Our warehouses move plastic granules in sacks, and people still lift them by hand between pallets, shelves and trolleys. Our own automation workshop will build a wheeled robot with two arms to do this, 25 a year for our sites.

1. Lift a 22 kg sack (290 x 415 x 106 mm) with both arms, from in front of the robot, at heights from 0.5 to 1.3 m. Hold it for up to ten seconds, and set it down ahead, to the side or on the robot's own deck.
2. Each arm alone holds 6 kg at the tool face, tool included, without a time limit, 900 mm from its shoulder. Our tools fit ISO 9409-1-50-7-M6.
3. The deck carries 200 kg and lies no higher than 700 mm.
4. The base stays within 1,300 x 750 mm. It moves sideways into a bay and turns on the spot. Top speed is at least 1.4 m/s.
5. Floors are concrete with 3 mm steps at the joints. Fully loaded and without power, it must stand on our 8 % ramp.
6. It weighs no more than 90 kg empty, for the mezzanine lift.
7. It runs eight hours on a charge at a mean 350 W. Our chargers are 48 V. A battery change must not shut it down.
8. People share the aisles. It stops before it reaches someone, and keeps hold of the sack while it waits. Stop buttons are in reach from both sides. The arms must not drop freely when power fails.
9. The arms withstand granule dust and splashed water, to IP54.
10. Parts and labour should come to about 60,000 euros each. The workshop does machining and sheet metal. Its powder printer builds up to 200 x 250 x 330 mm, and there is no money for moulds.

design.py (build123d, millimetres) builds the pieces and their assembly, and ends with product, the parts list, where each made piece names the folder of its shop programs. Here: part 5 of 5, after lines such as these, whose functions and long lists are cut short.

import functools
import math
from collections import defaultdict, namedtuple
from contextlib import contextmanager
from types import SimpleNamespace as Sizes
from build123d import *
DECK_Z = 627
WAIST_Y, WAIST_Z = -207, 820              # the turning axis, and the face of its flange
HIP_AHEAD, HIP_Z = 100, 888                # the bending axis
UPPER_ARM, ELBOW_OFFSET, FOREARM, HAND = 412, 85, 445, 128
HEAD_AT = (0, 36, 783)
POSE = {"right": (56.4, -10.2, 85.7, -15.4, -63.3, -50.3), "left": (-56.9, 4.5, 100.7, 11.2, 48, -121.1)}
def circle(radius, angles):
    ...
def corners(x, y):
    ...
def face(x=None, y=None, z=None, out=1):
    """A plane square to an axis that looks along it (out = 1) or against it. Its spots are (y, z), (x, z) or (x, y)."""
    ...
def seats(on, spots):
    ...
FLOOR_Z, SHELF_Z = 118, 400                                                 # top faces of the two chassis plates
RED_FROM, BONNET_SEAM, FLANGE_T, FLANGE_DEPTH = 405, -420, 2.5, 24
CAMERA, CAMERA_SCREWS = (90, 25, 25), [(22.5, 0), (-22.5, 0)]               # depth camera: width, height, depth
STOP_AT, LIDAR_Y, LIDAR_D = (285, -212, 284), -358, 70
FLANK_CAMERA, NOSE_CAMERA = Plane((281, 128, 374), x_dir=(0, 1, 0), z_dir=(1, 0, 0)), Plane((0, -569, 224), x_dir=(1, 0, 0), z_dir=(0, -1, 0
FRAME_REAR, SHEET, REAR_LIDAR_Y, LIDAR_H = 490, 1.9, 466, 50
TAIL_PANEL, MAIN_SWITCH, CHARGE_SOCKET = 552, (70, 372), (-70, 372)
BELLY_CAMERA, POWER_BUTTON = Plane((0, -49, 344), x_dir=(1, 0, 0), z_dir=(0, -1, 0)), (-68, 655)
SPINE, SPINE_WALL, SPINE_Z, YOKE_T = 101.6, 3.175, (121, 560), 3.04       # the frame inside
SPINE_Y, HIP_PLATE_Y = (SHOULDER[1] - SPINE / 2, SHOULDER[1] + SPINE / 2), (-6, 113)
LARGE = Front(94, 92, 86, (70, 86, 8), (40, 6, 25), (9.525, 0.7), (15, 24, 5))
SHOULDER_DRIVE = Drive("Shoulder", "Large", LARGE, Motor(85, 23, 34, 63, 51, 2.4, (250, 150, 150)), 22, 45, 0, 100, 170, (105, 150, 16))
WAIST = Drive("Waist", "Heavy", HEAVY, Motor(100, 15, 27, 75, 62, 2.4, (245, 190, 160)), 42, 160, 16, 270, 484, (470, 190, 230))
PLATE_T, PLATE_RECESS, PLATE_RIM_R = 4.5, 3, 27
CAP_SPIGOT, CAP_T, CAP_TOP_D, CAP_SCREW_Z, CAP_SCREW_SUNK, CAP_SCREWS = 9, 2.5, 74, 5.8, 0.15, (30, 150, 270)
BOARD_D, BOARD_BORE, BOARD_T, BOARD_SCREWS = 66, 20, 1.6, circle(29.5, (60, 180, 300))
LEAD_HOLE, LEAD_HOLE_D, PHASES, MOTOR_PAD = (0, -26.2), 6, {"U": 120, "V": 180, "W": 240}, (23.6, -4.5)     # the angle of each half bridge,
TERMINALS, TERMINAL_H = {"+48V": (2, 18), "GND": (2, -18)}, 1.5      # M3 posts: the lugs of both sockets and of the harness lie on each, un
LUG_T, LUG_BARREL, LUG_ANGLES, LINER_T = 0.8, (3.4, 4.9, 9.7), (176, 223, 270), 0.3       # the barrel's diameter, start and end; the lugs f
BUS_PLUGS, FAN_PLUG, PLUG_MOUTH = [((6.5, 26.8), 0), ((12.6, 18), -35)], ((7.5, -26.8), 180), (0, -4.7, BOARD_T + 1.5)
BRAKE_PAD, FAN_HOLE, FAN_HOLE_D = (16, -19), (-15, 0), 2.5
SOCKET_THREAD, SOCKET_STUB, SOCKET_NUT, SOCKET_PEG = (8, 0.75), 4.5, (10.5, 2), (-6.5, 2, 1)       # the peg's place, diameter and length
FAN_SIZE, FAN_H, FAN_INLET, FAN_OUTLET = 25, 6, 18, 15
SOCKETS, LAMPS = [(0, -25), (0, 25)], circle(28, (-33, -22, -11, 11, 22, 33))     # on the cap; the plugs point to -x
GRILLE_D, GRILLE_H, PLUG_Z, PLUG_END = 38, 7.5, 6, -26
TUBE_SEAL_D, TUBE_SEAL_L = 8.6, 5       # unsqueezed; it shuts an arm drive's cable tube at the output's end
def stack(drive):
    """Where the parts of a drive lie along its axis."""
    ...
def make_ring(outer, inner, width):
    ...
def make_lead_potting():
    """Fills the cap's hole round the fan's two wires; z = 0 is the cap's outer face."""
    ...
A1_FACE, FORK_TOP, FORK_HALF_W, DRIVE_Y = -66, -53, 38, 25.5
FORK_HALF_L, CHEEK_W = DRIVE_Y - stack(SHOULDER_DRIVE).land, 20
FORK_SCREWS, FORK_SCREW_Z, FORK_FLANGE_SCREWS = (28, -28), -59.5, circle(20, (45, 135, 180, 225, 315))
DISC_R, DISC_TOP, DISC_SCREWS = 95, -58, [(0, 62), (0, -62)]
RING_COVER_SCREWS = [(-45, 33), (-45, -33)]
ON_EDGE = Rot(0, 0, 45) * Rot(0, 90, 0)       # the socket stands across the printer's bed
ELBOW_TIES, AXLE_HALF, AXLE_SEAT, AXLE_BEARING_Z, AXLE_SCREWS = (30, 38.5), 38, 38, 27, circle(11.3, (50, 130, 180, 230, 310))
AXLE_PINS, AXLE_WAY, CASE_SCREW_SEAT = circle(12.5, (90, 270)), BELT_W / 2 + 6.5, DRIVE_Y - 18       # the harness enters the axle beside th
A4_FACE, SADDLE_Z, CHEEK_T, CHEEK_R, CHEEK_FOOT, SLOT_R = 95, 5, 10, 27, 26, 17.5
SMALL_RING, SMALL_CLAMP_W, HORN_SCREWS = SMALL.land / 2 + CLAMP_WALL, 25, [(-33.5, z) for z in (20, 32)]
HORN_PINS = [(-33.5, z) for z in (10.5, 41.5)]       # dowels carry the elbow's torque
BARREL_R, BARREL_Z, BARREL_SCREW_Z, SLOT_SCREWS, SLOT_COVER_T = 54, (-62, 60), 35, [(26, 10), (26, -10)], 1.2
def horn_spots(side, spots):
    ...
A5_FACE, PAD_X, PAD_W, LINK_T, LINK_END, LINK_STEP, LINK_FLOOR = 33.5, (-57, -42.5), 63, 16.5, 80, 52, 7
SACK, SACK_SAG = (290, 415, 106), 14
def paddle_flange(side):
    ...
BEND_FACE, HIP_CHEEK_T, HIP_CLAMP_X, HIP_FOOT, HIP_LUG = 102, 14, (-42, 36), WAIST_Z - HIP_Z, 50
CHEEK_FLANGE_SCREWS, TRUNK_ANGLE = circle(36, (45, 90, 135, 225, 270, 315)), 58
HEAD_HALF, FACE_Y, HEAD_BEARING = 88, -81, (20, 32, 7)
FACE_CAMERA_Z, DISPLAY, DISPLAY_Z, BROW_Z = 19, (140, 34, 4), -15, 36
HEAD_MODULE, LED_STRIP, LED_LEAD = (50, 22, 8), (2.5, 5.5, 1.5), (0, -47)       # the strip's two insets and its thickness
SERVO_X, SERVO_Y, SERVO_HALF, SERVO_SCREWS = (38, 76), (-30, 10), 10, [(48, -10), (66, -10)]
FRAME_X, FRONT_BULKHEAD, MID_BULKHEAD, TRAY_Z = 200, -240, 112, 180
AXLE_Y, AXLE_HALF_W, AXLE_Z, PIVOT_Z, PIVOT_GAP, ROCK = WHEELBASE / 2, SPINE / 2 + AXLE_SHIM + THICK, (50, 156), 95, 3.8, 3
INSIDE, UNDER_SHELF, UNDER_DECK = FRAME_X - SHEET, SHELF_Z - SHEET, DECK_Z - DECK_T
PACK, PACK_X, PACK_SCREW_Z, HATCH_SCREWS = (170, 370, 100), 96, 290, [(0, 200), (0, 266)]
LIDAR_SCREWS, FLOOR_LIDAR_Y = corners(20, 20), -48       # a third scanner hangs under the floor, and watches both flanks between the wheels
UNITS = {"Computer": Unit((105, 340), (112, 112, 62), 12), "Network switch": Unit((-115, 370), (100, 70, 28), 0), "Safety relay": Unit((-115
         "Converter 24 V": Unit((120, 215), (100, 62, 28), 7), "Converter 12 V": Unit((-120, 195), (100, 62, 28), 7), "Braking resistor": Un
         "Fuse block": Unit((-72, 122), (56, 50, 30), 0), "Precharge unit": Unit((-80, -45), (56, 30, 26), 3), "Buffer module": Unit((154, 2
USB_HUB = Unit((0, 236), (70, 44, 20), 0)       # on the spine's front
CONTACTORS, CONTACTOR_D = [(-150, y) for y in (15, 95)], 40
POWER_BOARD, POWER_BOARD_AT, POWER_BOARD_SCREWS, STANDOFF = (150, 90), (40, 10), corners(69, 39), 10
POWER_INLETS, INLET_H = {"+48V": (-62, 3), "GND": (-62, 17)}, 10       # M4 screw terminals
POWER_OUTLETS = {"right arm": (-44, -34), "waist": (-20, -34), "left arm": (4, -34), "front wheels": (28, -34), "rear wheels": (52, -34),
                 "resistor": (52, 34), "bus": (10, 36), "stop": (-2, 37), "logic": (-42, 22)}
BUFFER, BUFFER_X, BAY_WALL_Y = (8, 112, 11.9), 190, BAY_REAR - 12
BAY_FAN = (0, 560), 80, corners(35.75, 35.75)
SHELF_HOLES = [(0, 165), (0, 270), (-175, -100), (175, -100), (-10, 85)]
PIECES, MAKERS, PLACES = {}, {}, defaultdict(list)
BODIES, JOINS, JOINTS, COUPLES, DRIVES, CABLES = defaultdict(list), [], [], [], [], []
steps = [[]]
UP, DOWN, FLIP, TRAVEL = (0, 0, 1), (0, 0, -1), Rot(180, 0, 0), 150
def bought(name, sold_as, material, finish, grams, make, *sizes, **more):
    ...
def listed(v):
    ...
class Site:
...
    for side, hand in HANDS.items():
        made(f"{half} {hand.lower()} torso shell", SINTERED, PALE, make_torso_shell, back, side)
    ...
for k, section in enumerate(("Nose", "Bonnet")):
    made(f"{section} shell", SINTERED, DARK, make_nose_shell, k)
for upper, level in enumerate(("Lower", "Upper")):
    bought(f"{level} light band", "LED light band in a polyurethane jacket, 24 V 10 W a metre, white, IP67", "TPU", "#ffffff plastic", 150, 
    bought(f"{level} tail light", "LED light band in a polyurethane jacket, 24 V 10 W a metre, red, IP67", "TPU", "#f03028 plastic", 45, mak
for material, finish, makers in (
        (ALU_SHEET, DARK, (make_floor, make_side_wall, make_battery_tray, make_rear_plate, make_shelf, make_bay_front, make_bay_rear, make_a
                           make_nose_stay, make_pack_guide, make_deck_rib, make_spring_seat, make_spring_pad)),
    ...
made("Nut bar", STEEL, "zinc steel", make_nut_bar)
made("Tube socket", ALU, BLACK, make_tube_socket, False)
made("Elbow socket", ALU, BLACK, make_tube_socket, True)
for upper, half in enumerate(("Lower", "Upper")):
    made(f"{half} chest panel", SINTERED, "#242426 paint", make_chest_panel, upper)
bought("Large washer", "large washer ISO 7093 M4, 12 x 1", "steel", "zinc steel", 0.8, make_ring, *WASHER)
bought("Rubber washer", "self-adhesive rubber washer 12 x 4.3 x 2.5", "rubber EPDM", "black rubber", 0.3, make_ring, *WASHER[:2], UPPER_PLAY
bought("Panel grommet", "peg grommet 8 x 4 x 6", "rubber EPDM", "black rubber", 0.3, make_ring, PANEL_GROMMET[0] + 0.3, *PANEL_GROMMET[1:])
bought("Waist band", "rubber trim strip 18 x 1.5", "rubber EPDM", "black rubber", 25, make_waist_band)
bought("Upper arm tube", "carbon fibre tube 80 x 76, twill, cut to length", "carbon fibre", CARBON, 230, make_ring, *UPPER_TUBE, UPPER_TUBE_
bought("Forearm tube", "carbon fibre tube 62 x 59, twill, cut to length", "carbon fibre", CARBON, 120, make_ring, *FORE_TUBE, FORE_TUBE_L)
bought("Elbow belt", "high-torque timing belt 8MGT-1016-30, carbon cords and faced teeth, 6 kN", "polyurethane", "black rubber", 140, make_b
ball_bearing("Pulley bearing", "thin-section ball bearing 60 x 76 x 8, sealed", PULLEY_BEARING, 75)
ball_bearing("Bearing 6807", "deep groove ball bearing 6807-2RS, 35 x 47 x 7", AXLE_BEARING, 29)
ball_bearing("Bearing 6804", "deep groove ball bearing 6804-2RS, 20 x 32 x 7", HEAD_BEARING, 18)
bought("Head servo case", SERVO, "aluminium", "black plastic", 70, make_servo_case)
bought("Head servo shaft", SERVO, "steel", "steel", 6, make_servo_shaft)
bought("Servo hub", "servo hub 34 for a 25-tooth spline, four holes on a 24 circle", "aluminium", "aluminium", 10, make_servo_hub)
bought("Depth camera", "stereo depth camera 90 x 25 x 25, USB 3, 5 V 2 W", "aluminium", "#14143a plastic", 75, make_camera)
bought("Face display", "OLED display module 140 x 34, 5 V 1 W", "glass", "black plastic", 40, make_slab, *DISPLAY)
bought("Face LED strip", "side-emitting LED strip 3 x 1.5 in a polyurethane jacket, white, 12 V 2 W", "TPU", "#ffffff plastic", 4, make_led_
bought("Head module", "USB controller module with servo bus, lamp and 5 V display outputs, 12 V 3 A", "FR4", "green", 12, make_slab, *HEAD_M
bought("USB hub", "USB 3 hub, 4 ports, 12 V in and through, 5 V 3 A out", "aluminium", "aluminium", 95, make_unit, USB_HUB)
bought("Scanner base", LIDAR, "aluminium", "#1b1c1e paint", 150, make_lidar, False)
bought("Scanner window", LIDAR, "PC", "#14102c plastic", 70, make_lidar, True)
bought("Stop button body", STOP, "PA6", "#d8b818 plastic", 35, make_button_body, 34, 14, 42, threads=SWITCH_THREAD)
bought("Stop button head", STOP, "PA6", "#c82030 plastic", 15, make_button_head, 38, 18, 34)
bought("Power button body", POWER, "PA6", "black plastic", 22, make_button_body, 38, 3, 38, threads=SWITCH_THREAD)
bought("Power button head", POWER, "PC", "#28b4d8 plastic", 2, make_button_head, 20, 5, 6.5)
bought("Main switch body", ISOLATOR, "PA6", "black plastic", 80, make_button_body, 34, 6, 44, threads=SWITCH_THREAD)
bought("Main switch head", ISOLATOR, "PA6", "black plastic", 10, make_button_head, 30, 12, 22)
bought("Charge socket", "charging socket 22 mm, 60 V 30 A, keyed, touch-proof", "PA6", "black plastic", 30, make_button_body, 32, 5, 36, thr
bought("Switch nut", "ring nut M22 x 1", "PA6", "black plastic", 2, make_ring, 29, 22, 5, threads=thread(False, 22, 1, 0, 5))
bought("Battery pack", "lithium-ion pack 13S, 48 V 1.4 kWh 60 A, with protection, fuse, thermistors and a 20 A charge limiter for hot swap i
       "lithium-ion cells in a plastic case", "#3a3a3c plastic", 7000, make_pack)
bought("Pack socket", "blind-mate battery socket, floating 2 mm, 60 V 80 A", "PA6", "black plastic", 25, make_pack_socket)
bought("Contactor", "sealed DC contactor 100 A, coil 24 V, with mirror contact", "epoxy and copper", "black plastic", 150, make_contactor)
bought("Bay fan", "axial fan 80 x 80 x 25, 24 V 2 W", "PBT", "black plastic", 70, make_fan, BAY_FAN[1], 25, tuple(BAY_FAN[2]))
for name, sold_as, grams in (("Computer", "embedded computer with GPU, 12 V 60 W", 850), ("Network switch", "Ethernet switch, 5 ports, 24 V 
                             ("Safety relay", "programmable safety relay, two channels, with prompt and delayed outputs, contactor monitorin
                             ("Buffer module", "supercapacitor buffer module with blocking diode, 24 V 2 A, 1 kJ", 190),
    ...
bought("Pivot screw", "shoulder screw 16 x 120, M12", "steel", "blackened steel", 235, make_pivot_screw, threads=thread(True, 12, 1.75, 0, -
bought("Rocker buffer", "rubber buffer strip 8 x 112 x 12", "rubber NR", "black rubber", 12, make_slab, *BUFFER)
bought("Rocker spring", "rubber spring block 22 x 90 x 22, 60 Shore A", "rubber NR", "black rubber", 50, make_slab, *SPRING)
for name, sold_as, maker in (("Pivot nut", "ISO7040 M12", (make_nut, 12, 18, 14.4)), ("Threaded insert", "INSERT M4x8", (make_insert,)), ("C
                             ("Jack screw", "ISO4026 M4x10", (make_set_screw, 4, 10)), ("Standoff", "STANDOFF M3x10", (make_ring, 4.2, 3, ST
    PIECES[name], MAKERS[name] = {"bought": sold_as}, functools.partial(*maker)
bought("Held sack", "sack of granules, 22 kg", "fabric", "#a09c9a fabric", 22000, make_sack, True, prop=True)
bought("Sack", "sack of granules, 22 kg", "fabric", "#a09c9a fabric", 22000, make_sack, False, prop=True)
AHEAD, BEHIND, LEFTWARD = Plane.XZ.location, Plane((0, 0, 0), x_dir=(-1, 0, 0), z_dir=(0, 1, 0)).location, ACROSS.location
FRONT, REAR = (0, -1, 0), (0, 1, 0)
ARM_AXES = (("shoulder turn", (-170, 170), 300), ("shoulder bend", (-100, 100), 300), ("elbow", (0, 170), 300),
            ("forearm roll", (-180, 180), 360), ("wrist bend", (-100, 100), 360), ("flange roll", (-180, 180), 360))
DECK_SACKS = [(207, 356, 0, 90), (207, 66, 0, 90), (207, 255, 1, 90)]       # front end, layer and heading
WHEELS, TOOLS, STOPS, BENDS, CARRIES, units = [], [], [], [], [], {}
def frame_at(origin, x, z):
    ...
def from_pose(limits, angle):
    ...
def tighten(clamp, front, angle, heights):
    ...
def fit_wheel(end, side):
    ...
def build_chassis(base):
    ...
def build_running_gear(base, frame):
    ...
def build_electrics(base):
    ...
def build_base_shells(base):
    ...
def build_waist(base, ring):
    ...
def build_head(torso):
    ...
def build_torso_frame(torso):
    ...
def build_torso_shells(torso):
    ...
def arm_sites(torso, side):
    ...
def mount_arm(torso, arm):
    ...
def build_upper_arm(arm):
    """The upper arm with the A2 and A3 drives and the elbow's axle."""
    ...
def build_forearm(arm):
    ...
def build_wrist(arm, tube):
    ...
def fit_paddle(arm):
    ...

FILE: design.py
def build_arm(torso, arm):
    fork, a1 = arm.shoulder, units[arm.axes[0]]
    Site(fork.frame, torso.body).put("Shoulder socket", ON_EDGE.inverse(), glue=a1.housing)
    with fork.group(f"{arm.name} fork"):
        fork.put("Fork base")
        fork.put("Fork disc", come=DOWN)
        fork.screws(3, 6, seats(face(z=A1_FACE - 2, out=-1), DISC_SCREWS))
    fork.screws(6, 16, seats(face(z=FORK_TOP), FORK_FLANGE_SCREWS), 6.5)
    with fork.group(f"{arm.name} upper arm"):
        belt = build_upper_arm(arm)
    for name in arm.axes[1:3]:
        unit = units[name]
        cheek = unit.case * Pos(0, 0, stack(SHOULDER_DRIVE).land - CHEEK_W)
        cheek.put("Fork cheek", come=DOWN, travel=60, clamp=unit.housing)
        cheek.screws(8, 35, seats(face(z=0, out=-1), [(FORK_SCREW_Z, y) for y in FORK_SCREWS]))
        tighten(cheek, LARGE, 0, [CHEEK_W / 2])
        unit.case.put("Ring cover", come=DOWN, travel=60)
        cheek.screws(3, 10, seats(face(z=-4, out=-1), RING_COVER_SCREWS))
    barrel, clamp, tube = build_forearm(arm)
    for way, hand in HANDS.items():
        cheek = arm.elbow * frame_at((0, way * AXLE_HALF, 0), (1, 0, 0), (0, way, 0))
        cheek.put(f"{hand} elbow cheek", travel=40)
        cheek.sunk_screws(4, 16, seats(face(z=CHEEK_T - 1.5), AXLE_SCREWS))
        cheek.screws(5, 10, seats(face(z=CHEEK_T), horn_spots(way, HORN_SCREWS)), 6.6)
        cheek.drive_pins(5, 16, seats(face(z=CHEEK_T - 1.5), AXLE_PINS), arm.axle, 0.2)
        cheek.drive_pins(6, 16, seats(face(z=CHEEK_T), horn_spots(way, HORN_PINS)), clamp, 1.7)
        cheek.put("Slot cover", Pos(0, 0, CHEEK_T - 1.5), travel=40)
        cheek.screws(2.5, 5, seats(face(z=CHEEK_T - 1.5 + SLOT_COVER_T), SLOT_SCREWS))
    barrel.put("Barrel cover", come=DOWN)
    for way in HANDS:
        barrel.screws(3, 8, seats(face(y=way * (BARREL_R + 0.6), out=way), [(0, BARREL_SCREW_Z)]))
    build_wrist(arm, tube)
    arm.pulley.hinge(arm.pulley.body, arm.upper_arm)
    COUPLES.append(belt)
    chain = (torso, fork, arm.upper_arm, arm.elbow, arm.forearm, arm.wrist, arm.hand)
    for k, (axis, (_, limits, speed)) in enumerate(zip((UP, REAR, FRONT, UP, REAR, UP), ARM_AXES)):
        chain[k + 1].hinge(arm.axes[k], chain[k], axis, range=from_pose(limits, POSE[arm.name][k]))
        drive_axis(arm.axes[k], units[arm.axes[k]], speed, **({"output": arm.pulley.body, "with": arm.axes[1]} if k == 2 else {}))


def build_robot():
    base = Site(Location(), "base")
    frame = build_chassis(base)
    build_running_gear(base, frame)
    build_electrics(base)
    build_base_shells(base)
    for end in ("front", "rear"):
        for side in HANDS:
            fit_wheel(end, side)
    torso = build_waist(base, frame.ring)
    build_torso_frame(torso)
    arms = [arm_sites(torso, side) for side in (-1, 1)]
    for arm in arms:
        mount_arm(torso, arm)
    build_head(torso)
    build_torso_shells(torso)
    for arm in arms:
        fit_paddle(arm)
    sack = Site(arms[0].hand.frame * paddle_flange(-1).location.inverse(), "held sack")
    sack.put("Held sack")
    JOINTS.append({"name": "held sack", "type": "slide", "on": arms[0].hand.body, "moves": sack.body, "at": sack.point(0, 0, 0), "axis": sack.way(*UP), "range": [0, 150], "loose": True})
    below = [CARRIES[0]["on"][0]]
    for x, y, layer, heading in DECK_SACKS:
        below.append(base.put("Sack", Pos(x, y, DECK_Z + SACK[2] * (layer + 0.5)) * Rot(0, 0, heading), REAR, 500, rests=below[1:] if layer else below[0]))
    lay_cables(base, torso, arms)


# ---------------------------------------------------------------- wiring
# 48 V, 60 A: two packs, each with its own protection and fuse. Plus goes by the main switch on the tail to the fuse block: 80 A to the contactors,
#   7.5 A to each converter, and 30 A from the charging socket. Minus goes from each pack's socket to the block's bar; the frame carries no current.
#   The packs meet at the switch; each limits what it takes in, so a full one may be put in beside a flat one.
# 48 V drives, 60 A peak: two contactors in series, then the power board. The precharge unit bridges the second through 4.7 ohm for 0.5 s before it closes.
#   Fused outputs go by hybrid cable to the front wheels, rear wheels, waist and each arm, 20 A each; the computer keeps each chain under that
#   (an arm lifts half a sack at 1 m/s on about 8 A). The chopper switches the braking resistor, which has a 7.5 A fuse on the board,
#   and a thermal switch that stops the robot as a stop button does.
# 24 V, 8 A: safety relay, three scanners, switch, bay fan, light bands, and through the buffer module (2 A) the logic core of every hybrid cable.
# 12 V, 12 A: computer, whose USB serves the base cameras; by the torso lead the power button and the USB hub, which gives both torso cameras their 5 V.
#   The head module hangs on the hub, and works the servo and the face's LED strip (12 V) and the display (5 V).
# Ethernet: the switch joins the computer, the safety relay and the three scanners.
# Each drive's board runs its motor, reads the rotor's and the output's encoder (a wheel has the first only), and works the 48 V brake or the fan.
#   The chain passes over its two screw terminals, not through its copper, and goes on through the hollow or from the second socket.
# The relay's stop lead goes to the power board, and on in every hybrid cable as two 24 V lines. When RUN falls, each drive brakes to rest and holds,
#   whatever the computer asks. When TORQUE falls, a gate on each board shuts the bridge's high sides and drops the brake; the arms have a TORQUE line of their own.
# A scanner's field: RUN falls. Arms and waist stop in 0.3 s, the wheels at 1 m/s2, and after 1.6 s wheels and waist lose TORQUE. The arms go on holding.
#   The fields reach 1.7 m at full speed, and 2.5 m ahead of the nose, where a sack may be held: ahead and behind from the gap between the shells,
#   to both sides from under the floor.
# A stop button: the same, but the arms lose TORQUE after 0.4 s, and after 1.7 s both contactors open, whose mirror contacts the relay checks. Power only brakes.
# The arms have no brakes: without TORQUE or 48 V each board shorts its motor through the low sides, and a loaded elbow sinks at under 10 degrees a second.
#   The buffer module keeps the boards alive for 40 s after the packs or the main switch have cut out.
# Tipping: the wheel drives read the waist's angles on the bus, and hold the base to 0.15 m/s while it is turned over 30 or bent over 15 degrees;
#   from that speed not even a dead stop tips it with a sack held to the side. The computer keeps the centre of mass over the wheels, and parks before the packs are flat.
# A hybrid cable is two 1.5 mm2 FEP cores of 2.1 and five thin ones: CAN, logic, RUN and TORQUE. Through the arm it has a loose braid for a jacket, so the cores twist
#   and bend singly, as in any hollow joint. One end has the plug; the other has ring lugs and a 5-pin bus plug, which pass every hole.
HYBRID, HEAVY_LEAD, SIGNAL, LEAD, CORE, PAIR, WIRE = 5.5, 8, 4, 2.5, 2.1, 1.5, 0.9
X, Y, Z = Vector(1, 0, 0), Vector(0, 1, 0), Vector(0, 0, 1)
# The core seal has a hole for each core of a hybrid cable, whose braid is left off there; it is drawn with one bore
bought("Core seal", "slit multi-hole sealing insert for an 8.1 bore, 2 x 2.1 and 5 x 0.9, IP66", "rubber NBR", "black rubber", 0.3, make_ring, TUBE_SEAL_D, HYBRID, TUBE_SEAL_L)
bought("Tube plug", "blanking plug for an 8.1 bore, IP66", "rubber NBR", "black rubber", 0.4, make_ring, TUBE_SEAL_D, 0, TUBE_SEAL_L)
bought("Lead potting", "neutral-cure silicone sealant", "silicone", "black rubber", 0.01, make_lead_potting)


def via(site, *points):
    """Points of a cable in a site's frame: (x, y, z), or ((x, y, z), direction)."""
    return [(site.body, site.point(*p[0]), site.way(*p[1])) if len(p) == 2 else (site.body, site.point(*p), None) for p in points]


def cable(d, *runs):
    points = [p for run in runs for p in run]
    through = []
    for k, (body, at, way) in enumerate(points):
        here, before, after = (Vector(points[min(max(i, 0), len(points) - 1)][1]) for i in (k, k - 1, k + 1))
        way = way or sum((v.normalized() for v in (here - before, after - here) if v.length), Vector())
        through.append([body, at, listed(Vector(way).normalized())])
    CABLES.append({"d": d, "finish": "black rubber", "through": through})


def twin_lead(site, across, *points):
    """A plus and a minus wire, side by side."""
    for way in (1, -1):
        cable(WIRE, via(site * Pos(across * (way * WIRE / 2)), *points))


def plug(name, socket, way=1):
    """The end of a drive's plug, going in (1) or coming out (-1)."""
    return via(units[name].top, ((PLUG_END, SOCKETS[socket][1], PLUG_Z), X * way))


def lug_end(unit, terminal, k, way=1):
    return via(unit.rear * lug_place(terminal, k), ((LUG_BARREL[2], 0, LUG_BARREL[0] / 2 + 0.1), -X * way))


def flat_plug(unit, plug_, way=1):
    at, angle = plug_
    return via(unit.rear * (Pos(*at, 0) * Rot(0, 0, angle)), (PLUG_MOUTH, Y * way))


def hollow(name):
    """The start of a cable that leaves a drive by its hollow, with its cores from the terminals and the bus plug."""
    unit = units[name]
    for x, y in TERMINALS.values():
        cable(CORE, lug_end(unit, (x, y), len(SOCKETS), -1), via(unit.rear, ((0, math.copysign(1.2, y), -0.5), -Z)))
    cable(PAIR, flat_plug(unit, BUS_PLUGS[1], -1), via(unit.rear, (7.5, 8.5, 6), (4, 2.5, 6), ((1.8, 0, 0), -Z)))
    return via(unit.rear, ((0, 0, 1), -Z)) + via(unit.output, ((0, 0, -8), Z))


def wire_drive(unit):
    """The leads from the sockets, fan and brake, each long enough for the cap to be laid aside, and the motor's three."""
    drive, inside = unit.drive, CAP_SPIGOT + CAP_T - SOCKET_STUB

    def lead(d, *points):
        cable(d, via(unit.rear, *points))

    def loop(radius, start, end, z):
        return [(x, y, z) for x, y in circle(radius, [start + (end - start) * k / 4 for k in range(5)])]

    for way, (x, y) in zip((1, -1), SOCKETS[::-1]):
        near, far = sorted(TERMINALS.values(), key=lambda at: -way * at[1])
        for k, (at, slack) in enumerate(((near, [(-7, 27.5, 5.7), (-15, 26.5, 7), (-16.5, 20.5, 7)]), (far, [(-7, 24, 5.7), (-19, 16, 7.5), (-19, 2, 6.8 + 0.7 * way)]))):
            start = ((x - 1.5, y + way * (1.1 - 2.2 * k), inside), (-1, 0, -0.6))
            cable(CORE, via(unit.rear, start, *((u, way * v, w) for u, v, w in slack)), lug_end(unit, at, k))
        slack = [(8, -24, 5.8), *loop(20, -45, 35, 7.8)[::2]] if way < 0 else [(8, 25.5, 5.8), (17, 21, 7.8), (17, 13, 7.8)]
        cable(PAIR, via(unit.rear, ((x + 1.5, y, inside), (1, 0, -0.5)), *slack, (9, 14.5, 6.5)), flat_plug(unit, BUS_PLUGS[0]))
    x, y = LEAD_HOLE
    for angle, (u, v) in zip(PHASES.values(), circle(1.3, (90, 190, 290))):
        start = [((u, y + v, -PLATE_T - 1), Z)]
        if drive.brake:
            outer = 4.5 - drive.front.bore / 2
            start = [((u, outer + v, -PLATE_T - drive.brake - 1), Z), ((u, outer + v, -PLATE_T - 7), Z), ((u, (outer + y) / 2, -PLATE_T - 2.5), Y), ((u, y + v, -PLATE_T + 1), Z)]
        pad = (Rot(0, 0, angle) * Pos(*MOTOR_PAD)).position
        lead(CORE, *start, ((u, y + v, BOARD_T), Z), *loop(26, 252, angle + 10, 5.3)[:5 if angle < 200 else 1:2], ((pad.X, pad.Y, BOARD_T), -Z))
    if drive.brake:
        twin_lead(unit.rear, Y, ((x + 2, y + 0.5, -PLATE_T - 5), Z), ((x + 2, y + 0.5, BOARD_T), Z), (8, -22, 7.5), ((*BRAKE_PAD, BOARD_T), -Z))
    if drive is not WAIST:
        twin_lead(unit.rear, Y, ((-FAN_SIZE / 2, 0, inside + 7), -X), ((*FAN_HOLE, inside + 4.5), -Z), ((*FAN_HOLE, inside + 2), -Z), (-10, -4, 8), (6, -9, 8), (8, -16, 6.5),
                  ((FAN_PLUG[0][0], FAN_PLUG[0][1] - PLUG_MOUTH[1], PLUG_MOUTH[2]), -Y))


def wire_arm(arm):
    a1, a2, a3, a4, a5, a6 = arm.axes
    fork, groove, cheek = arm.shoulder, FORK_TOP - 4, FORK_HALF_L + CHEEK_W
    cable(HYBRID, hollow(a1), via(fork, (0, 1.5, A1_FACE + 4), ((5, 16, groove + 1), Y), ((5, cheek, groove), Y), (18, cheek + 14, -47)), plug(a3, 1))
    cable(HYBRID, plug(a3, 0, -1), via(fork, (-18, cheek + 14, -47), ((-5, cheek, groove), -Y), ((-5, -cheek, groove), -Y), (-18, -cheek - 14, -47)), plug(a2, 1))
    barrel = arm.elbow * Pos(ELBOW_OFFSET, 0, 0)
    cable(HYBRID, hollow(a2), via(arm.upper_arm, (0, -DRIVE_Y, 1), ((0, 3.5 - DRIVE_Y, 12), Z), (0, 6 - DRIVE_Y, 34), (0, -8, 48), (0, 0, 120), ((0, AXLE_WAY, UPPER_ARM - 70), Z)),
          via(arm.elbow, (-8, AXLE_WAY, 27), (20, AXLE_WAY, 20), (27, AXLE_WAY, 4), ((14, AXLE_WAY, 0), -X), ((-1, 31, 0), Y), (1.5, AXLE_HALF + 2, 0), ((14, AXLE_HALF + 5.5, 0), X), ((52, AXLE_HALF + 5.5, 0), X)),
          via(barrel, (-10, 42, 3), (13, 40, 11)), plug(a4, 0))
    saddle = units[a5].case
    cable(HYBRID, hollow(a4), via(saddle, ((PAD_X[0] - 14, 0, -A5_FACE + 4), X), ((-49, 0, -48), -Z), ((-49, 0, -71), -Z), (-45, 16, -81)), plug(a5, 0))
    cable(HYBRID, hollow(a5), via(units[a5].output, (1, 0, 5), ((12, 0, 11.5), X), (25, 2.5, 11.8), (37, 15, 12), (44, 22.5, 2)), plug(a6, 1))


def wire_torso(base, torso, arms, outlets):
    """Four cables pass the waist: one for each arm, one for the head and one for the bend drive."""
    yaw, bend = units["waist turn"], units["waist bend"]
    column, drum = base * Pos(0, WAIST_Y, 0), Site(yaw.output.frame * Rot(0, 0, 90) * Pos(0, -HIP_AHEAD, HIP_Z - WAIST_Z) * LEFTWARD, "hip")
    trunk = []
    for outlet, (u, v) in zip(outlets, corners(2.8, 2.8)):
        trunk.append(outlet + via(column, ((1.5 * u, 80, 445 + 1.5 * v), -Y), ((1.5 * u, 55, 445 + 1.5 * v), -Y), ((u, v, 510), Z), ((u, v, 680), Z))
                     + via(drum, ((HIP_AHEAD + v, HIP_FOOT, u), Y), ((HIP_AHEAD + v, -38, u), Y), (94 + v, -2, u - 30), ((64, 11 + v, u - 50.5), (-1, -0.17, 0))))
    cable(HYBRID, trunk[3], via(drum, (42, 12, -46)), plug("waist bend", 1))
    rise = []
    for run, (u, v) in zip(trunk, ((2.8, 2.8), (-2.8, 2.8), (0, -2.4))):
        slot = torso * (LEFTWARD * Rot(0, 0, TRUNK_ANGLE))
        rise.append(run + via(drum, (22, 4 + v, -52 + u), ((v, u, -28), Z)) + via(slot, ((-v, u, BEND_FACE - 10), Z), ((16, u, BEND_FACE + 4.5 + v), X), ((48, u, BEND_FACE + 4.5 + v), X), (68, u - 8, BEND_FACE + 2 + v), (84, 2 * u - 8, 92 + v))
                    + via(torso, (55, 55 + 2 * u, 84 + 2 * v), ((20 + 2 * v, 55 + 2 * u, 125), Z)))
    for arm, run in zip(arms, rise):
        cable(HYBRID, run, via(torso, ((25.6, 55 - 5.6 * arm.side, SPINE_Z[1] - 20), Z)), via(units[arm.axes[0]].top, (-62, -25, 26)), plug(arm.axes[0], 0))
    head, hub_y = units["head"], SPINE_Y[0] - USB_HUB.size[2] / 2 - 2
    low, high = (USB_HUB.at[1] + way * USB_HUB.size[1] / 2 for way in (-1, 1))
    cable(HYBRID, rise[2], via(torso, (4, 36, 178), ((0, SPINE_Y[0] + 4, 196), -Y), ((0, hub_y, low), Z)))

    def from_hub(x, z=272):
        return via(torso, ((3 * x, hub_y, high), Z), ((x, SPINE_Y[0] + 2, z), Y), ((x, 26, z + 28), Z))

    belly, behind, module = BELLY_CAMERA.origin, FACE_Y + 4 + CAMERA[2], FACE_Y + 4 + DISPLAY[2] + HEAD_MODULE[2]
    cable(SIGNAL, from_hub(1.5, 268), via(torso, ((0, SPINE_Y[0] + 4, belly.Z), -Y), ((0, belly.Y + CAMERA[2], belly.Z), -Y)))
    cable(LEAD, from_hub(5.5), via(torso, ((5, 34, 590), Z), (4, 12, 640), ((0, POWER_BUTTON[0] + 38, POWER_BUTTON[1]), -Y)))
    for u, start, end in ((2.2, from_hub(-1, 276), [(-25, -18, 12), ((0, behind, FACE_CAMERA_Z), -Y)]), (-2.2, from_hub(-5), [(-32, -25, -10), ((-15, module, DISPLAY_Z), -Y)])):
        cable(SIGNAL, start, via(torso, ((-6, 42 + u, 600), Z), (-26, 42 + u, 655), (-60, 42 + u, 668), (-88, 42 + u, 667), ((-101, 42 + u, 690), Z), ((-101, 42 + u, 755), Z),
                                 ((-90, HEAD_AT[1] + u, HEAD_AT[2]), X)), via(head, ((-70, u, 0), X), *end))
    cable(LEAD, via(head, ((15, module, DISPLAY_Z), Y), (20, -32, -8), ((SERVO_X[0], -15, 0), X)))
    twin_lead(head, X, ((0, module, DISPLAY_Z - 6), Y), (0, -57, -34), ((0, FACE_Y + 9, LED_LEAD[1]), -Y), ((0, FACE_Y + 4 + LED_STRIP[2], LED_LEAD[1]), -Y))

def lay_cables(base, torso, arms):
    board_x, board_y = POWER_BOARD_AT
    board_z, stud_z = UNDER_SHELF + STANDOFF + BOARD_T, SHELF_Z + 59

    def outlet(k, way=1):
        return via(base, ((board_x + POWER_OUTLETS[k][0], board_y + POWER_OUTLETS[k][1], board_z), Z * way))

    def unit(name, x, way=1, y=0):
        (u, v), (_, _, height), fins = UNITS[name]
        return via(base, ((u + x, v + y, SHELF_Z + height), Z * way))

    def stud(k, y, way=1):
        return via(base, ((CONTACTORS[k][0], CONTACTORS[k][1] + y, stud_z), Z * way))

    def air(*points):
        return via(base, *points)

    def into_wheel(axle, end):
        return via(axle, ((101, 25, 82), -Z), ((123, 25, 59), X)) + plug(f"{end} left wheel", 1)

    rocker = Site(Pos(0, AXLE_Y, 0), "rear axle")
    (x, z), back = MAIN_SWITCH, TAIL_PANEL - 44
    for side in HANDS:
        cable(HEAVY_LEAD, air(((side * PACK_X + 5, MID_BULKHEAD - 6, TRAY_Z + 50), -Y), (60 + side * 30, 62, 275), ((x + 14 * side, MID_BULKHEAD, 325), Y), ((x + 10 * side, 380, 345), Y),
                              ((x + 5 * side, back, z - 5), Y)))
        u, v = SHELF_HOLES[-1]
        cable(HEAVY_LEAD, air(((side * PACK_X - 5, MID_BULKHEAD - 6, TRAY_Z + 50), -Y), (side * 60 - 5, 48, 275), ((u, v + 5 * side, 385), Z), ((u, v + 5 * side, 435), Z), (-35, 94 + 5 * side, 474)),
              unit("Fuse block", 11, -1, -15 + 5 * side))
    cable(HEAVY_LEAD, air(((x, back, z + 1), -Y), ((x - 10, 440, z - 2), -Y), (30, 230, 358), ((4, 165, 400), Z), (-8, 155, 462), (-38, 138, 478)), unit("Fuse block", 18, -1, 12))
    x, z = CHARGE_SOCKET
    for u, at in ((3, (22, 0)), (-3, (21, -12))):       # plus and minus
        cable(HYBRID, air(((x + u, TAIL_PANEL - 36, z), -Y), ((x + u, 470, z - 3), -Y), (-40 + u, 230, 358), ((-7, 165 + u, 400), Z), (-14, 143 + u, 455), (-36, 122 + 2 * u, 464)),
              unit("Fuse block", at[0], -1, at[1]))
    cable(HEAVY_LEAD, unit("Fuse block", -16, 1, -10), air((-118, 108, stud_z + 34)), stud(1, 10, -1))
    for k, y in enumerate((10, -10)):
        cable(LEAD, unit("Precharge unit", -20 + 10 * k, 1, 10), air((-125, -10 - 12 * k, stud_z + 20)), stud(0, y, -1))
    cable(LEAD, unit("Safety relay", -16, 1, -12), air((-135, 150, 545), (-90, 0, 510)), unit("Precharge unit", 10, -1, 10))
    cable(HEAVY_LEAD, stud(1, -10), air((-150, 55, stud_z + 32)), stud(0, 10, -1))
    plus, minus = (air(((board_x + x, board_y + y, board_z + INLET_H), -Z)) for x, y in POWER_INLETS.values())
    cable(HEAVY_LEAD, stud(0, -10), air((-95, 12, stud_z + 40)), plus)
    cable(HEAVY_LEAD, unit("Fuse block", 1, 1, -14), air((-50, 70, 475)), minus)
    cable(SIGNAL, unit("Fuse block", -16, 1, 15), air((-115, 165, 465)), unit("Converter 12 V", -30, -1))
    cable(SIGNAL, unit("Fuse block", 0, 1, 15), air((-20, 200, 485)), unit("Converter 24 V", -35, -1))
    cable(LEAD, unit("Converter 24 V", 40, 1, -20), air((170, 125, 475)), unit("Buffer module", 0, -1, 35))
    cable(LEAD, unit("Buffer module", -15, 1, 20), air((75, 45, 485)), outlet("logic", -1))
    cable(SIGNAL, unit("Safety relay", 44, 1, -12), air((-20, 150, 535)), outlet("stop", -1))
    cable(SIGNAL, unit("Safety relay", -44, 1, 14), air((-160, 325, 520)), unit("Network switch", -40, -1))
    cable(LEAD, unit("Braking resistor", 35), air((120, 160, 520), (-20, 230, 555)), unit("Safety relay", 16, -1, -12))
    cable(SIGNAL, unit("Converter 12 V", 30), air((-10, 250, 510)), unit("Computer", -40, -1, -45))
    cable(SIGNAL, unit("Converter 24 V", -20), air((0, 245, 530)), unit("Safety relay", 40, -1))
    cable(LEAD, unit("Converter 24 V", -5), air((20, 300, 540)), unit("Network switch", 40, -1))
    cable(LEAD, unit("Converter 24 V", 10), air((90, 280, 540), ((30, BAY_WALL_Y - SHEET - 25, BAY_FAN[0][1] - 30), Y)))
    cable(SIGNAL, unit("Computer", -40, 1, 0), air((-20, 365, 500)), unit("Network switch", 20, -1))
    cable(SIGNAL, unit("Computer", -20, 1, -45), air((60, 180, 520)), outlet("bus", -1))
    cable(SIGNAL, outlet("resistor"), air((105, 85, 460)), unit("Braking resistor", -10, -1))
    for k, (x, y) in enumerate(CONTACTORS):
        cable(LEAD, unit("Safety relay", -40 + 12 * k), air((-170, 190, 530 - 10 * k), (-185, y + 30, 490)), air(((x - 12, y, SHELF_Z + 50), -Z)))
    for side, hand in HANDS.items():
        cable(SIGNAL, via(units[f"{hand} stop button"], ((0, 0, -42), -Z)), air((side * 190, -198, 290), ((side * 150, -175, 380), Z), (side * 140, -150, 480), (side * 60 - 60, 120, 575)),
              unit("Safety relay", 8 * side, -1))
        x, y, z = FLANK_CAMERA.origin
        cable(SIGNAL, air(((side * (x - CAMERA[2]), y, z), -X * side), (side * 222, 148, 358), (side * 190, 180, 340), ((side * 6, 268, 385), Z), ((side * 6, 268, 430), Z), (40, 300, 495)),
              unit("Computer", 10 * side, -1, -45))
    x, y, z = NOSE_CAMERA.origin
    cable(SIGNAL, air(((0, y + CAMERA[2], z), Y), ((110, FRONT_BULKHEAD, 290), Y), ((120, -175, 380), Z), (125, -150, 490), (130, 200, 540)), unit("Computer", 30, -1, -45))
    scanners = ([((0, LIDAR_Y + 8, SHELF_Z), -Z), (-30, -320, 345), ((-100, FRONT_BULKHEAD, 330), Y), ((-115, -175, 385), Z), (-110, -150, 490), (-90, 150, 555)],
                [((0, REAR_LIDAR_Y - 8, SHELF_Z), -Z), (-8, 400, 366), (-12, 310, 362), ((-6, 274, 395), Z), ((-6, 274, 440), Z), (-45, 290, 520)],
                [((0, FLOOR_LIDAR_Y - 8, FLOOR_Z - SHEET), Z), (-70, -80, 260), ((-175, -100, 385), Z), ((-175, -100, 430), Z), (-150, -40, 530), (-120, 150, 570)])
    for k, run in enumerate(scanners):       # each has a lead for its supply and safe outputs, and one for its scans
        cable(SIGNAL, via(base * Pos(2.2, 0, 0), *run), unit("Safety relay", 32 - 12 * k, -1, 12))
        cable(SIGNAL, via(base * Pos(-2.2, 0, 0), *run), air((-90 - 10 * k, 330, 530)), unit("Network switch", 8 - 14 * k, -1))
    cable(LEAD, air(((277, RED_FROM, 413), -X), (250, RED_FROM + 18, 408), (232, 425, 370), (190, 400, 335), ((0, 278, 385), Z), ((0, 278, 430), Z), (60, 250, 470)), unit("Converter 24 V", 25, -1))
    cable(LEAD, air(((262, RED_FROM, 468.5), -X), (246, 380, 480), (238, 342, 514), (224, 324, 532), (195, 295, 530)), unit("Converter 24 V", 40, -1))
    cable(HYBRID, outlet("front wheels"), air((140, -60, 460), ((175, -100, 410), -Z), (150, -140, 280), ((120, FRONT_BULKHEAD, 230), -Y), (102, -AXLE_Y + 32, 175)),
          into_wheel(Site(Pos(0, -AXLE_Y, 0), "base"), "front"))
    cable(HYBRID, outlet("rear wheels"), air((20, 150, 480), ((0, 260, 420), -Z), (0, 300, 330), ((0, AXLE_Y, TRAY_Z + 10), -Z)),
          via(rocker, (22, 8, 148), (78, 22, 128)), into_wheel(rocker, "rear"))
    for end, body, y in (("front", "base", -AXLE_Y), ("rear", "rear axle", AXLE_Y)):
        cable(HYBRID, plug(f"{end} left wheel", 0, -1), via(Site(Pos(0, y, 0), body), ((122, -25, 59), -X), ((-122, -25, 59), -X)), plug(f"{end} right wheel", 1))
    cable(HYBRID, outlet("waist"), air((10, -80, 455), ((0, WAIST_Y + 75, 437), -Y), ((0, WAIST_Y + 55, 437), -Y), (-20, WAIST_Y - 25, 520), (-25, WAIST_Y - 46, 655)), plug("waist turn", 0))
    outlets = [outlet(name) + air((board_x + POWER_OUTLETS[name][0] - 8, -70, 462)) for name in ("right arm", "left arm")]
    outlets += [unit("Computer", -40, 1, -25) + air((20, 150, 545), (0, -60, 480)), outlet("waist") + air((4, -72, 470))]
    wire_torso(base, torso, arms, outlets)
    for arm in arms:
        wire_arm(arm)
    for part in units.values():
        if hasattr(part, "drive"):
            wire_drive(part)


def arms_at(right, left):
    return {f"{hand} {axis[0]}": angle for hand, angles in (("right", right), ("left", left)) for axis, angle in zip(ARM_AXES, angles)}


SHOW = [{"move": {"roll": 400, "head tilt": 20}, "seconds": 1.2},
        {"move": {"waist bend": 14, **arms_at((8.7, -4.5, 2.5, -4.2, 4.1, 11.8), (-11.4, -4.4, 2.8, 10.5, -3.8, -17.9))}, "seconds": 1.1},
        {"move": {"waist bend": -14, "head tilt": -28, **arms_at((12.6, 5, 19.1, -4.9, 5.6, 8.6), (-14.7, 3.9, 18.4, 13.4, -5.3, -15.5))}, "seconds": 1.3},
        {"move": {"waist turn": 75}, "seconds": 1.0},
        {"move": {"waist turn": 0, "waist bend": 0, "head tilt": 0, **arms_at((0,) * 6, (0,) * 6)}, "seconds": 1.2},
        {"move": {"roll": 0}, "seconds": 1.2}]

if __name__ == "__main__":
    build_robot()
    assembly = Compound(children=[
        *copies("Floor"),  # Floor
        *copies("Front bulkhead"),  # Front bulkhead
        *copies("Rear bulkhead"),  # Rear bulkhead
        *copies("Clinch nut"),  # Clinch nut
        *copies("Side wall"),  # Side wall
        *copies("Front pivot wall"),  # Front pivot wall
        *copies("Rear pivot wall"),  # Rear pivot wall
        *copies("Battery tray"),  # Battery tray
        *copies("Spring pad"),  # Spring pad
        *copies("Pack guide"),  # Pack guide
        *copies("Rear plate"),  # Rear plate
        *copies("Axle"),  # Axle
        *copies("Nose stay"),  # Nose stay
        *copies("Shelf"),  # Shelf
        *copies("Column"),  # Column
        *copies("Left bay wall"),  # Left bay wall
        *copies("Right bay wall"),  # Right bay wall
        *copies("Bay rear"),  # Bay rear
        *copies("Bay front"),  # Bay front
        *copies("Front deck"),  # Front deck
        *copies("Column ring"),  # Column ring
        *copies("Standoff"),  # Standoff
        *copies("Clamp block"),  # Clamp block
        *copies("Wheel drive housing"),  # Wheel drive housing
        *copies("Wheel motor stator"),  # Wheel motor stator
        *copies("Wheel motor windings"),  # Wheel motor windings
        *copies("Large front plate"),  # Large front plate
        *copies("Wheel rotor shaft"),  # Wheel rotor shaft
        *copies("Wheel motor rotor"),  # Wheel motor rotor
        *copies("Bearing 6802 outer ring"),  # Bearing 6802 outer ring
        *copies("Bearing 6802 inner ring"),  # Bearing 6802 inner ring
        *copies("Wheel brake body"),  # Wheel brake body
        *copies("Wheel brake disc"),  # Wheel brake disc
        *copies("Large bearing plate"),  # Large bearing plate
        *copies("Rotor encoder ring 15"),  # Rotor encoder ring 15
        *copies("Wheel sun gear"),  # Wheel sun gear
        *copies("Wheel ring gear"),  # Wheel ring gear
        *copies("Large output flange"),  # Large output flange
        *copies("Gear seal"),  # Gear seal
        *copies("Large output bearing outer ring"),  # Large output bearing outer ring
        *copies("Large output bearing inner ring"),  # Large output bearing inner ring
        *copies("Spring pin 6x12"),  # Spring pin 6x12
        *copies("Wheel planet carrier"),  # Wheel planet carrier
        *copies("Cap screw M4x16"),  # Cap screw M4x16
        *copies("Large ring nut"),  # Large ring nut
        *copies("Large output seal"),  # Large output seal
        *copies("Thermal pad"),  # Thermal pad
        *copies("Drive board"),  # Drive board
        *copies("Terminal post"),  # Terminal post
        *copies("Cap screw M2.5x5"),  # Cap screw M2.5x5
        *copies("Ring lug"),  # Ring lug
        *copies("Button screw M3x5"),  # Button screw M3x5
        *copies("Large drive cap"),  # Large drive cap
        *copies("Light pipe"),  # Light pipe
        *copies("Large cap O-ring"),  # Large cap O-ring
        *copies("Drive fan"),  # Drive fan
        *copies("Lead potting"),  # Lead potting
        *copies("Fan grille"),  # Fan grille
        *copies("Cap liner"),  # Cap liner
        *copies("Drive socket"),  # Drive socket
        *copies("Socket nut"),  # Socket nut
        *copies("Drive plug"),  # Drive plug
        *copies("Countersunk screw M3x6"),  # Countersunk screw M3x6
        *copies("Cap screw M5x20"),  # Cap screw M5x20
        *copies("Axle shim"),  # Axle shim
        *copies("Cap screw M5x12"),  # Cap screw M5x12
        *copies("Rocker buffer"),  # Rocker buffer
        *copies("Rocker spring"),  # Rocker spring
        *copies("Pivot tube"),  # Pivot tube
        *copies("Spring seat"),  # Spring seat
        *copies("Pivot bush"),  # Pivot bush
        *copies("Pivot screw"),  # Pivot screw
        *copies("Pivot nut"),  # Pivot nut
        *copies("Pack socket"),  # Pack socket
        *copies("Cap screw M4x6"),  # Cap screw M4x6
        *copies("Computer"),  # Computer
        *copies("Network switch"),  # Network switch
        *copies("Safety relay"),  # Safety relay
        *copies("Converter 24 V"),  # Converter 24 V
        *copies("Converter 12 V"),  # Converter 12 V
        *copies("Braking resistor"),  # Braking resistor
        *copies("Fuse block"),  # Fuse block
        *copies("Precharge unit"),  # Precharge unit
        *copies("Buffer module"),  # Buffer module
        *copies("Contactor"),  # Contactor
        *copies("Power board"),  # Power board
        *copies("Cap screw M3x6"),  # Cap screw M3x6
        *copies("Bay fan"),  # Bay fan
        *copies("Cap screw M4x30"),  # Cap screw M4x30
        *copies("Scanner base"),  # Scanner base
        *copies("Scanner window"),  # Scanner window
        *copies("Nose shell"),  # Nose shell
        *copies("Bonnet shell"),  # Bonnet shell
        *copies("Left nose corner shell"),  # Left nose corner shell
        *copies("Right nose corner shell"),  # Right nose corner shell
        *copies("Left front wing shell"),  # Left front wing shell
        *copies("Right front wing shell"),  # Right front wing shell
        *copies("Left front flank shell"),  # Left front flank shell
        *copies("Right front flank shell"),  # Right front flank shell
        *copies("Left rear flank shell"),  # Left rear flank shell
        *copies("Right rear flank shell"),  # Right rear flank shell
        *copies("Left rear wing shell"),  # Left rear wing shell
        *copies("Right rear wing shell"),  # Right rear wing shell
        *copies("Left tail corner shell"),  # Left tail corner shell
        *copies("Right tail corner shell"),  # Right tail corner shell
        *copies("Tail shell"),  # Tail shell
        *copies("Threaded insert"),  # Threaded insert
        *copies("Depth camera"),  # Depth camera
        *copies("Main switch body"),  # Main switch body
        *copies("Main switch head"),  # Main switch head
        *copies("Switch nut"),  # Switch nut
        *copies("Charge socket"),  # Charge socket
        *copies("Stop button body"),  # Stop button body
        *copies("Stop button head"),  # Stop button head
        *copies("Large washer"),  # Large washer
        *copies("Cap screw M4x20"),  # Cap screw M4x20
        *copies("Cap screw M4x10"),  # Cap screw M4x10
        *copies("Left brow shell"),  # Left brow shell
        *copies("Right brow shell"),  # Right brow shell
        *copies("Left front deck side shell"),  # Left front deck side shell
        *copies("Right front deck side shell"),  # Right front deck side shell
        *copies("Left rear deck side shell"),  # Left rear deck side shell
        *copies("Right rear deck side shell"),  # Right rear deck side shell
        *copies("Left deck end shell"),  # Left deck end shell
        *copies("Right deck end shell"),  # Right deck end shell
        *copies("Rubber washer"),  # Rubber washer
        *copies("Cap screw M4x12"),  # Cap screw M4x12
        *copies("Lower light band"),  # Lower light band
        *copies("Lower tail light"),  # Lower tail light
        *copies("Upper light band"),  # Upper light band
        *copies("Upper tail light"),  # Upper tail light
        *copies("Rear deck"),  # Rear deck
        *copies("Deck rib"),  # Deck rib
        *copies("Countersunk screw M4x8"),  # Countersunk screw M4x8
        *copies("Battery pack"),  # Battery pack
        *copies("Hatch"),  # Hatch
        *copies("Mecanum wheel, left hand"),  # Mecanum wheel, left hand
        *copies("Roller bolt, left hand"),  # Roller bolt, left hand
        *copies("Roller, left hand"),  # Roller, left hand
        *copies("Cap screw M6x16"),  # Cap screw M6x16
        *copies("Hub cap"),  # Hub cap
        *copies("Mecanum wheel, right hand"),  # Mecanum wheel, right hand
        *copies("Roller bolt, right hand"),  # Roller bolt, right hand
        *copies("Roller, right hand"),  # Roller, right hand
        *copies("Spring pin 5x12"),  # Spring pin 5x12
        *copies("Turn drive housing"),  # Turn drive housing
        *copies("Waist motor stator"),  # Waist motor stator
        *copies("Waist motor windings"),  # Waist motor windings
        *copies("Heavy front plate"),  # Heavy front plate
        *copies("Waist rotor shaft"),  # Waist rotor shaft
        *copies("Waist motor rotor"),  # Waist motor rotor
        *copies("Bearing 6805 outer ring"),  # Bearing 6805 outer ring
        *copies("Bearing 6805 inner ring"),  # Bearing 6805 inner ring
        *copies("Rotor seal"),  # Rotor seal
        *copies("Waist brake body"),  # Waist brake body
        *copies("Waist brake disc"),  # Waist brake disc
        *copies("Heavy bearing plate"),  # Heavy bearing plate
        *copies("Rotor encoder ring 25"),  # Rotor encoder ring 25
        *copies("Waist wave generator"),  # Waist wave generator
        *copies("Waist circular spline"),  # Waist circular spline
        *copies("Heavy output flange"),  # Heavy output flange
        *copies("Heavy output bearing outer ring"),  # Heavy output bearing outer ring
        *copies("Heavy output bearing inner ring"),  # Heavy output bearing inner ring
        *copies("Waist flexspline"),  # Waist flexspline
        *copies("Waist cable tube"),  # Waist cable tube
        *copies("Heavy ring nut"),  # Heavy ring nut
        *copies("Heavy output seal"),  # Heavy output seal
        *copies("Output encoder ring 16"),  # Output encoder ring 16
        *copies("Heavy drive cap"),  # Heavy drive cap
        *copies("Heavy cap O-ring"),  # Heavy cap O-ring
        *copies("Cap grommet"),  # Cap grommet
        *copies("Heavy cap liner"),  # Heavy cap liner
        *copies("Cap screw M5x16"),  # Cap screw M5x16
        *copies("Left pedestal cover"),  # Left pedestal cover
        *copies("Seam strip"),  # Seam strip
        *copies("Right pedestal cover"),  # Right pedestal cover
        *copies("Cap screw M4x8"),  # Cap screw M4x8
        *copies("Pilot bush"),  # Pilot bush
        *copies("Hip clamp"),  # Hip clamp
        *copies("Cap screw M8x25"),  # Cap screw M8x25
        *copies("Waist drive housing"),  # Waist drive housing
        *copies("Trunnion"),  # Trunnion
        *copies("Drum cover"),  # Drum cover
        *copies("Left hip cheek"),  # Left hip cheek
        *copies("Countersunk screw M8x25"),  # Countersunk screw M8x25
        *copies("Bearing 6807 outer ring"),  # Bearing 6807 outer ring
        *copies("Bearing 6807 inner ring"),  # Bearing 6807 inner ring
        *copies("Hip plate"),  # Hip plate
        *copies("Right hip cheek"),  # Right hip cheek
        *copies("Dowel 8x24"),  # Dowel 8x24
        *copies("Spine"),  # Spine
        *copies("Cap screw M6x10"),  # Cap screw M6x10
        *copies("USB hub"),  # USB hub
        *copies("Yoke plate"),  # Yoke plate
        *copies("Nut bar"),  # Nut bar
        *copies("Shoulder drive housing"),  # Shoulder drive housing
        *copies("Shoulder motor stator"),  # Shoulder motor stator
        *copies("Shoulder motor windings"),  # Shoulder motor windings
        *copies("Shoulder rotor shaft"),  # Shoulder rotor shaft
        *copies("Shoulder motor rotor"),  # Shoulder motor rotor
        *copies("Shoulder sun gear"),  # Shoulder sun gear
        *copies("Shoulder ring gear"),  # Shoulder ring gear
        *copies("Shoulder planet carrier"),  # Shoulder planet carrier
        *copies("Shoulder cable tube"),  # Shoulder cable tube
        *copies("Output encoder ring 9.6"),  # Output encoder ring 9.6
        *copies("Tube bush"),  # Tube bush
        *copies("Core seal"),  # Core seal
        *copies("Tube plug"),  # Tube plug
        *copies("Shoulder socket"),  # Shoulder socket
        *copies("Fork base"),  # Fork base
        *copies("Fork disc"),  # Fork disc
        *copies("Shoulder drive case"),  # Shoulder drive case
        *copies("Countersunk screw M6x16"),  # Countersunk screw M6x16
        *copies("Dowel 4x12"),  # Dowel 4x12
        *copies("Spring pin 4x12"),  # Spring pin 4x12
        *copies("Elbow belt"),  # Elbow belt
        *copies("Shoulder bearing case"),  # Shoulder bearing case
        *copies("Cap screw M4x25"),  # Cap screw M4x25
        *copies("Shoulder pulley"),  # Shoulder pulley
        *copies("Pulley bearing outer ring"),  # Pulley bearing outer ring
        *copies("Pulley bearing inner ring"),  # Pulley bearing inner ring
        *copies("Tube socket"),  # Tube socket
        *copies("Upper arm tube"),  # Upper arm tube
        *copies("Elbow socket"),  # Elbow socket
        *copies("Elbow axle"),  # Elbow axle
        *copies("Elbow pulley"),  # Elbow pulley
        *copies("Elbow case"),  # Elbow case
        *copies("Cap screw M4x40"),  # Cap screw M4x40
        *copies("Jack screw"),  # Jack screw
        *copies("Belt shim"),  # Belt shim
        *copies("Root guard"),  # Root guard
        *copies("Fork cheek"),  # Fork cheek
        *copies("Cap screw M8x35"),  # Cap screw M8x35
        *copies("Ring cover"),  # Ring cover
        *copies("Cap screw M3x10"),  # Cap screw M3x10
        *copies("Elbow clamp"),  # Elbow clamp
        *copies("Wrist drive housing"),  # Wrist drive housing
        *copies("Wrist motor stator"),  # Wrist motor stator
        *copies("Wrist motor windings"),  # Wrist motor windings
        *copies("Small front plate"),  # Small front plate
        *copies("Wrist rotor shaft"),  # Wrist rotor shaft
        *copies("Wrist motor rotor"),  # Wrist motor rotor
        *copies("Small bearing plate"),  # Small bearing plate
        *copies("Wrist sun gear"),  # Wrist sun gear
        *copies("Wrist ring gear"),  # Wrist ring gear
        *copies("Small output flange"),  # Small output flange
        *copies("Small output bearing outer ring"),  # Small output bearing outer ring
        *copies("Small output bearing inner ring"),  # Small output bearing inner ring
        *copies("Wrist planet carrier"),  # Wrist planet carrier
        *copies("Wrist cable tube"),  # Wrist cable tube
        *copies("Small ring nut"),  # Small ring nut
        *copies("Small output seal"),  # Small output seal
        *copies("Small drive cap"),  # Small drive cap
        *copies("Small cap O-ring"),  # Small cap O-ring
        *copies("Forearm hub"),  # Forearm hub
        *copies("Cap screw M6x12"),  # Cap screw M6x12
        *copies("Forearm flange"),  # Forearm flange
        *copies("Forearm cone"),  # Forearm cone
        *copies("Cap screw M3x8"),  # Cap screw M3x8
        *copies("Forearm tube"),  # Forearm tube
        *copies("Left elbow cheek"),  # Left elbow cheek
        *copies("Countersunk screw M4x16"),  # Countersunk screw M4x16
        *copies("Cap screw M5x10"),  # Cap screw M5x10
        *copies("Dowel 5x16"),  # Dowel 5x16
        *copies("Dowel 6x16"),  # Dowel 6x16
        *copies("Slot cover"),  # Slot cover
        *copies("Right elbow cheek"),  # Right elbow cheek
        *copies("Barrel cover"),  # Barrel cover
        *copies("Wrist saddle"),  # Wrist saddle
        *copies("Forearm sleeve"),  # Forearm sleeve
        *copies("Wrist cover"),  # Wrist cover
        *copies("Hand clamp"),  # Hand clamp
        *copies("Wrist link"),  # Wrist link
        *copies("Countersunk screw M5x12"),  # Countersunk screw M5x12
        *copies("Hand ring"),  # Hand ring
        *copies("Link lid"),  # Link lid
        *copies("Handle post"),  # Handle post
        *copies("Head shell"),  # Head shell
        *copies("Head servo case"),  # Head servo case
        *copies("Head servo shaft"),  # Head servo shaft
        *copies("Face LED strip"),  # Face LED strip
        *copies("Face window"),  # Face window
        *copies("Face display"),  # Face display
        *copies("Head module"),  # Head module
        *copies("Face light"),  # Face light
        *copies("Bearing 6804 outer ring"),  # Bearing 6804 outer ring
        *copies("Bearing 6804 inner ring"),  # Bearing 6804 inner ring
        *copies("Left ear"),  # Left ear
        *copies("Servo hub"),  # Servo hub
        *copies("Ear pane"),  # Ear pane
        *copies("Right ear"),  # Right ear
        *copies("Front left torso shell"),  # Front left torso shell
        *copies("Front right torso shell"),  # Front right torso shell
        *copies("Front hip shell"),  # Front hip shell
        *copies("Left side strip"),  # Left side strip
        *copies("Right side strip"),  # Right side strip
        *copies("Front left yoke shell"),  # Front left yoke shell
        *copies("Front right yoke shell"),  # Front right yoke shell
        *copies("Power button body"),  # Power button body
        *copies("Power button head"),  # Power button head
        *copies("Rear left torso shell"),  # Rear left torso shell
        *copies("Rear right torso shell"),  # Rear right torso shell
        *copies("Rear hip shell"),  # Rear hip shell
        *copies("Rear left yoke shell"),  # Rear left yoke shell
        *copies("Rear right yoke shell"),  # Rear right yoke shell
        *copies("Panel grommet"),  # Panel grommet
        *copies("Lower chest panel"),  # Lower chest panel
        *copies("Upper chest panel"),  # Upper chest panel
        *copies("Waist band"),  # Waist band
        *copies("Handle"),  # Handle
        *copies("Handle plug"),  # Handle plug
        *copies("Dowel 4x10"),  # Dowel 4x10
        *copies("Cap screw M6x30"),  # Cap screw M6x30
        *copies("Right paddle"),  # Right paddle
        *copies("Cap screw M6x20"),  # Cap screw M6x20
        *copies("Left paddle"),  # Left paddle
        *copies("Held sack"),  # Held sack
        *copies("Sack"),  # Sack
    ])
    product = {
        "name": "Duatic Alpha, a wheeled two-armed mobile manipulator",
        "yearly": 25,
        "pieces": {name: PIECES[name] for name in PLACES},
        "bodies": dict(BODIES),
        "joins": JOINS,
        "joints": JOINTS,
        "couples": COUPLES,
        "drives": DRIVES,
        "stops": STOPS,
        "bends": BENDS,
        "tools": TOOLS,
        "rolls": {"along": FRONT, "wheels": WHEELS},
        "cables": CABLES,
        "order": steps[0],
        "carries": CARRIES,
        "show": SHOW,
        "tolerances": {"together": [[f"{hand} elbow cheek", other] for hand in HANDS.values() for other in ("Elbow axle", "Elbow clamp")] + [["Left hip cheek", "Hip plate"]]},
        "spec": {"grams": 90000, "volts": 48, "watts": 350, "run_hours": 8},
    }
